Laboratory staff who move small volumes of liquid with a hand-held air-displacement pipette need a clear disposable pipette tip for 10 to 200 µl. They press the pipette into it, draw and deliver one sample, then eject it, so nothing carries over. They must see the liquid, and the pipette must stay dry. Tips are racked by hand, may be autoclaved there once, and meet water, buffers, ethanol and dilute bleach.

The pipette's cone is 4.75 mm across at its end and widens by 0.07 mm per mm. Pressed home, it ends 7 mm inside the tip's mouth. The ejector sleeve, bore under 7.4 mm, waits up to 2 mm above the mouth and travels 4 mm. The rack's plate has 5.8 mm holes at 9 mm pitch, with its floor 33.5 mm below the plate's top. Multichannel pipettes use the same pitch.

We make laboratory plasticware. We have injection and blow moulding, extrusion, welding, printing, a toolroom and clean-room packing, and suppliers of resins, rubber, filters, film and machined parts.

| Need | Target or limit |
|---|---|
| Yearly volume | 20 million |
| Cost, packed in bulk | 0.5 euro cent each |
| 200 µl of liquid | stays 5 mm or more below the pipette's end |
| Accuracy with the pipette | ISO 8655-2 |
| Push to mount | 50 N at most, borne by the rack |
| Push to eject | 45 N at most |
| Length | 55 mm at most, to aim by hand |
| Width | under 9 mm |
| Reach | floor of a well 11 mm deep; under 3.5 mm wide over that depth |
| Mass | 0.45 g at most |
| Autoclave | 121 °C for 20 minutes, once |

**Design reasoning**

**What the tip has to do**

The tip is a funnel with three outside loads: the pipette pushing in, the rack pushing back, and the ejector pushing off. The liquid hardly loads it. A 35 mm column of water needs 1000 × 9.81 × 0.035 = 340 Pa of suction. But any air leaking past the pipette's cone spoils the volume, so the seal decides the accuracy. The mounting push, up to 50 N, decides the strength.

At half a cent each, I want one piece, one material and no second operation. A separate rubber seal would grip gently, but it adds a part and an assembly step 20 million times a year. The tip must seal with its own wall.

**Choosing the material**

Polystyrene is clear and cheap, but it softens near 100 °C and would not survive the autoclave. Polycarbonate survives, but its modulus is about 2,300 MPa against 1,400 for polypropylene, so the same press on the cone would cost about 1.6 times the force. Uncoloured medical polypropylene takes the heat and the listed liquids, sheds water, and is clear enough in a thin wall. I take it, with a yield of about 33 MPa.

**Gripping a cone without a fight**

The obvious seat is a smooth taper matching the cone. Suppose it is pressed out by 0.04 mm on a 5 mm bore with a 1 mm wall. The pressure is about 1400 × 0.008 × 1.0/3.0 = 3.7 MPa. Over 5.8 mm of seat, or 91 mm², that makes 340 N. With a friction of 0.25 and the taper's slope of 0.035, mounting takes 340 × 0.285, nearly 100 N, twice the limit. Halving the press only just reaches the limit, and a small error in taper would then leave the seal at one end or the other.

So I let the wall stand clear and press on two shallow round beads. The wall is 0.03 mm a side off the seated cone, close enough to stop the tip rocking. The lower bead, 3.7 mm down, has a crest of 4.94 mm where the seated cone measures 4.98, so it is pressed out by 0.04 mm and seals. The upper bead, 1.7 mm down, is pressed by 0.02 mm and keeps the tip straight. I estimate 130 N of radial force for both, still to be tested. That gives 130 × 0.285 = 37 N to mount and 130 × (0.25 − 0.035) = 28 N to eject. The grip builds over the last 0.04/0.07 = 0.6 mm of travel and fades over the same distance. The sleeve has at least 2 mm left after it touches.

A lead-in 6.2 mm wide at the mouth catches a cone end that is up to (6.2 − 4.75)/2 = 0.7 mm off centre.

**How long, and where it stands**

The rack's floor lets the point hang 33.5 mm. I use 32. The remaining question is how far the mouth stands above the plate. With 10 mm, and the seat's taper carried down to the plate, the bore there is 4.6 mm. In a cone of 5.2 that leaves a 0.3 mm wall, and 200 µl rises to about 3 mm below the pipette's end. With 18 mm the bore at the plate is 4.04 mm and the wall 0.58. The lower 32 mm then hold 160 µl and the rest stands 3 mm higher, so the liquid stops 8 mm below the pipette. The tip is 50 mm long.

Something must land on the plate 18 mm down. A full collar carried that far, 6.8 mm across at its end, would weigh about 0.07 g more than ribs and bring the tip to 0.49 g, over the limit. Three ribs do the job for far less, and three feet stand on a plate without rocking.

The cone is 5.2 mm at the feet, so it has 0.3 mm of side play in the 5.8 mm hole. A 6.4 mm circle over the ribs would lap the hole by just that 0.3 mm, and a foot could slip in. At 6.8 mm a tip pushed fully aside would keep only 0.2 mm² under one foot, and a third of the push would dent it at 50/3/0.2 = 83 MPa. I make the circle 7.4: the lap is 0.8 mm centred and 0.5 mm with the tip pushed fully aside. Centred, the feet bear on about 3.9 mm², so 50 N gives 13 MPa. Pushed aside, the worst foot keeps 0.7 mm² and sees 50/3/0.7 = 24 MPa, still under yield. The ribs are round, 1 mm in radius, and stand about 0.2 mm proud of the collar. They run on up into the flange, because a rib that stopped at the collar would leave a ledge that locks the tip in an unsplit cavity.

**Mouth and point**

The flange is 8.5 mm across, leaving 0.5 mm between neighbours on a multichannel pipette. Its top face takes the ejector. If all 45 N acted at the rim, 0.55 mm out from the 7.4 mm collar, the 0.7 mm thickness would see 6 × 45 × 0.55/(π × 7.4 × 0.7²) = 13 MPa. The collar reaches 4 mm down and backs both beads with about 1.1 mm of wall.

The point is 1.4 mm outside and 0.6 mm inside. Surface tension in that hole resists 4 × 0.072/0.0006 = 480 Pa, more than the whole water column, so a jolt does not easily let air in. A 1 mm hole would resist only 290 Pa. Below the sealing bead the bore only narrows, with no ledge to hold a drop.

**Moulding 20 million**

Injection moulding is the only one of our processes that gives a bead accurate to hundredths of a millimetre and a 0.6 mm hole in one step. With 32 cavities and a 6 s cycle, a year's tips take 20,000,000/32 × 6 s, about 1,040 hours.

The outside is drawn whole towards the mouth from an unsplit cavity, so no seam runs down the cone. That asks every outer side face to widen upwards: 2° on the flange's rim, 0.5° on the ribs, more on the cone. The tool parts at the flange's top face. A polished core forms the bore, and its thin point runs in a bush under the outlet, because held at one end alone it would be pushed off centre by the melt. The small clearance there is also the vent.

The beads are undercuts on the core. The sealing bead must pass over steel 0.07 mm larger, 1.5% of its diameter, which warm polypropylene stretches over. A sleeve round the core pushes the tip off by the flange.

The melt enters at the flange's rim and runs from about 1 mm of wall to 0.4 at the outlet. I cut a flat 0.15 mm deep into the rim there, so the gate's scar stays inside the flange's circle and away from the seat and the ejector's face.

Nothing is bought but resin and packing, and there is nothing to assemble. The line moulds the tip, strips it, inspects it and packs it in bags.

**Check against the brief**

- **Volume and liquid level:** met. 200 µl stops 8 mm below the pipette.
- **Length, width, mass:** met at 50 mm, 8.5 mm and 0.42 g. Two racked neighbours pushed fully towards each other can touch, since their play totals 0.6 mm against a gap of 0.5.
- **Reach:** met. The cone is 2.7 mm wide 11 mm above the point.
- **Mounting and ejecting:** to be tested. I expect 37 and 28 N, or 44 and 34 N at a friction of 0.3.
- **Push borne by the rack:** to be tested. At 50 N I expect 13 MPa on centred feet and 24 MPa on the worst foot of a tip pushed fully aside, against a yield of 33. Before release, sample tips must be pressed into the rack at 50 N, centred and pushed aside.
- **Accuracy and autoclave:** to be tested, by weighing delivered water against ISO 8655-2's limits, with tips as moulded and after 20 minutes at 121 °C.
- **Yearly volume:** met, on the cycle assumed.
- **Cost:** not costed. One piece, a common resin and no second operation serve it, but resin, machine time, tool and packing must be added up against 0.5 cent before the tool is ordered.

Some weak spots remain. Nothing bottoms in the seat, so a harder push drives the cone deeper, and at about 69 N (33 MPa on three times 0.7 mm²) the worst foot of a tip pushed fully aside reaches yield. The mouth stands 18 mm above the plate, so a low rack lid may not close; the buyer must still tell us the height under it. The ribs may leave faint sinks in the bore, most of all near the feet, well below the beads. Behind the beads they add only 0.2 mm of wall; shrinking by about 1.5%, that moves the bore by 0.003 mm, against the sealing bead's press of 0.02 mm a side. Ethanol's surface tension resists only about 150 Pa at the orifice, so it can drip where water would not. That stays open: full tips of ethanol must be timed hanging on the pipette, and the orifice narrowed if they drip too soon to deliver the sample. The thick collar makes this a heavy tip for its volume.

design.py (build123d, millimetres) builds the pieces and their assembly, and ends with product, the parts list, where each made piece names the folder of its shop programs. Its other words: bodies: what moves as one, the first standing still; order: each copy with the way it comes from, and how far; stands: false if it is held, hung or bolted down; yearly: how many are made in a year; spec: the ratings, loads, sizes and flows of such a product.

FILE: design.py
"""Disposable pipette tip, 10 to 200 microlitres: one moulding in clear polypropylene."""

from math import radians, tan

from build123d import *


LENGTH = 50

# Flange: takes the ejector's push, and clears its neighbours at a rack's pitch of 9
FLANGE_D = 8.5
FLANGE_T = 0.7
FLANGE_FILLET = 0.2
FLANGE_DRAFT = 2
GATE_FLAT = 0.15  # at the back of the rim: keeps the gate's scar inside the flange's circle

COLLAR_TOP_D = 7.4
COLLAR_END_D = 7.2
COLLAR_DEPTH = 4
CONE_TOP_D = 7
WAIST_D = 5.2
WAIST_DEPTH = 18
OUTLET_D = 1.4

# Ribs: their ends, at the waist, stand round the rack's hole (tip hole 200, 5.8) and carry the mounting thrust
RIB_COUNT = 3  # evenly spaced
RIB_CIRCLE_D = 7.4
RIB_R = 1
RIB_ANGLE = -73  # of the front rib, from +x
RIB_DRAFT = 0.5

# Bore: the seat (tip 200) guides the pipette's cone (tip cone 200), and only its two rings press on it
SEAT_D = 5.2  # the taper's size at the top face
SEAT_TAPER = 0.07  # on the diameter, down to the waist
SEAT_RELIEF = 0.1  # of the wall behind the taper, on the diameter
LEAD_IN_D = 6.2
LEAD_IN_DEPTH = 1.2
ORIFICE_D = 0.6

# Rings: the lower one lies on the taper and seals; the upper one presses lightly and keeps the tip straight
SEAL_RING_DEPTH = 3.7
GUIDE_RING_DEPTH = 1.7
GUIDE_RING_RELIEF = 0.02  # on the diameter
RING_R = 1.5  # a shallow bead, which strips off the core

# The pipette's cone in the seat
SEATED_DEPTH = 7  # of its end
SEAT_PRESS = 0.04  # on the sealing ring's diameter

FLANGE_Z = LENGTH - FLANGE_T
GATE_Y = FLANGE_D / 2 - GATE_FLAT
COLLAR_Z = LENGTH - COLLAR_DEPTH
WAIST_Z = LENGTH - WAIST_DEPTH
GRIP_TRAVEL = SEAT_PRESS / SEAT_TAPER


def seat_point(depth, relief):
    """Radius and height of the seat at a depth below the mouth, wider than the taper by relief."""
    return (SEAT_D + relief - SEAT_TAPER * depth) / 2, LENGTH - depth


def bore():
    """The open passage from orifice to mouth: liquid cone, seat with its rings, and lead-in."""
    with BuildPart() as passage:
        with BuildSketch(Plane.XZ):
            Polygon(
                (0, 0),
                (ORIFICE_D / 2, 0),
                seat_point(WAIST_DEPTH, SEAT_RELIEF),
                seat_point(LEAD_IN_DEPTH, SEAT_RELIEF),
                (LEAD_IN_D / 2, LENGTH),
                (0, LENGTH),
                align=None,
            )
            with Locations(seat_point(SEAL_RING_DEPTH, 0), seat_point(GUIDE_RING_DEPTH, GUIDE_RING_RELIEF)):
                Circle(RING_R, align=(Align.MIN, Align.CENTER), mode=Mode.SUBTRACT)
        revolve(axis=Axis.Z)
    return passage.part


def make_tip():
    with BuildPart() as tip:
        # Cone, collar and flange, rounded under the flange
        with BuildSketch(Plane.XZ) as outline:
            Polygon(
                (0, 0),
                (OUTLET_D / 2, 0),
                (WAIST_D / 2, WAIST_Z),
                (CONE_TOP_D / 2, COLLAR_Z),
                (COLLAR_END_D / 2, COLLAR_Z),
                (COLLAR_TOP_D / 2, FLANGE_Z),
                (FLANGE_D / 2 - FLANGE_T * tan(radians(FLANGE_DRAFT)), FLANGE_Z),
                (FLANGE_D / 2, LENGTH),
                (0, LENGTH),
                align=None,
            )
            fillet(outline.vertices().group_by(Axis.Y)[-2], FLANGE_FILLET)
        revolve(axis=Axis.Z)

        # Flat for the gate, drafted like the rim
        split(bisect_by=Plane((0, GATE_Y, LENGTH), z_dir=(0, -1, tan(radians(FLANGE_DRAFT)))))

        # Round ribs, which run up past the collar and end inside the flange, so that no ledge stops the draw
        with BuildSketch(Plane.XY.offset(WAIST_Z)):
            with PolarLocations(RIB_CIRCLE_D / 2 - RIB_R, RIB_COUNT, RIB_ANGLE):
                Circle(RIB_R)
        extrude(amount=WAIST_DEPTH - FLANGE_T / 2, taper=-RIB_DRAFT)

        add(bore(), mode=Mode.SUBTRACT)
    return tip.part


if __name__ == "__main__":
    assembly = Compound(children=[
        Location((0, 0, 0)) * make_tip(),  # Tip-1
    ])

ON_COLLAR = [COLLAR_END_D / 2, 0, COLLAR_Z]
ON_FLANGE = [COLLAR_TOP_D / 2, 0, LENGTH]
GRIP_N = 130  # both rings on the seated cone
FRICTION = 0.25  # dry polypropylene
MOUNT_N = round(GRIP_N * (FRICTION + SEAT_TAPER / 2))
EJECT_N = round(GRIP_N * (FRICTION - SEAT_TAPER / 2))
WEIGHT_N = 0.004

product = {
    "name": "Pipette tip, 10 to 200 microlitres",
    "yearly": 20_000_000,
    "pieces": {"Tip": {"folder": "tip", "material": "PP medical", "finish": "clear"}},
    "bodies": {"tip": ["Tip-1"]},
    "order": [{"put": ["Tip-1"]}],
    "stands": False,  # it hangs in a rack or on a pipette
    "spec": {
        "size": [FLANGE_D, FLANGE_D, LENGTH],
        "grams": 0.42,
        "mates": [["Tip-1", "tip 200"]],
        "wetted": ["Tip-1"],
        "meets": ["water", "ethanol", "bleach", "autoclave"],
        "range_c": [4, 121],
        # 200 microlitres rise to 15 below the mouth
        "flows": [{"of": "water", "bar": 0.01, "in": [0, 0, 0.5], "out": [0, 0, LENGTH - 0.5], "bore": 0.5}],
        # Fingers hold the tip only to rack it; after that the hand works the pipette, whose cone and ejector act on it
        "acts": [
            {"act": "put in rack", "mate": "tip hole 200", "from": 0, "to": WAIST_Z,
             "grip": "Tip-1", "at": ON_COLLAR, "by": ["weight"],
             "curve": [[0, -WEIGHT_N], [WAIST_Z, -WEIGHT_N]], "source": "worked"},
            {"act": "tip on", "mate": "tip cone 200", "from": 0, "to": SEATED_DEPTH,
             "grip": "Tip-1", "at": ON_COLLAR, "by": ["hoop stretch and friction of the rings on the cone"],
             "curve": [[0, 0], [SEATED_DEPTH - GRIP_TRAVEL, 0], [SEATED_DEPTH, MOUNT_N]], "source": "worked"},
            {"act": "lift", "mate": "tip hole 200", "from": 0, "to": WAIST_Z,
             "grip": "Tip-1", "at": ON_COLLAR, "by": ["weight"],
             "curve": [[0, WEIGHT_N], [WAIST_Z, WEIGHT_N]], "source": "worked"},
            {"act": "tip eject", "mate": "tip cone 200", "from": 0, "to": SEATED_DEPTH,
             "grip": "Tip-1", "at": ON_FLANGE, "by": ["friction of the rings on the cone"],
             "curve": [[0, EJECT_N], [GRIP_TRAVEL, 0], [SEATED_DEPTH, 0]], "source": "worked"},
        ],
    },
}
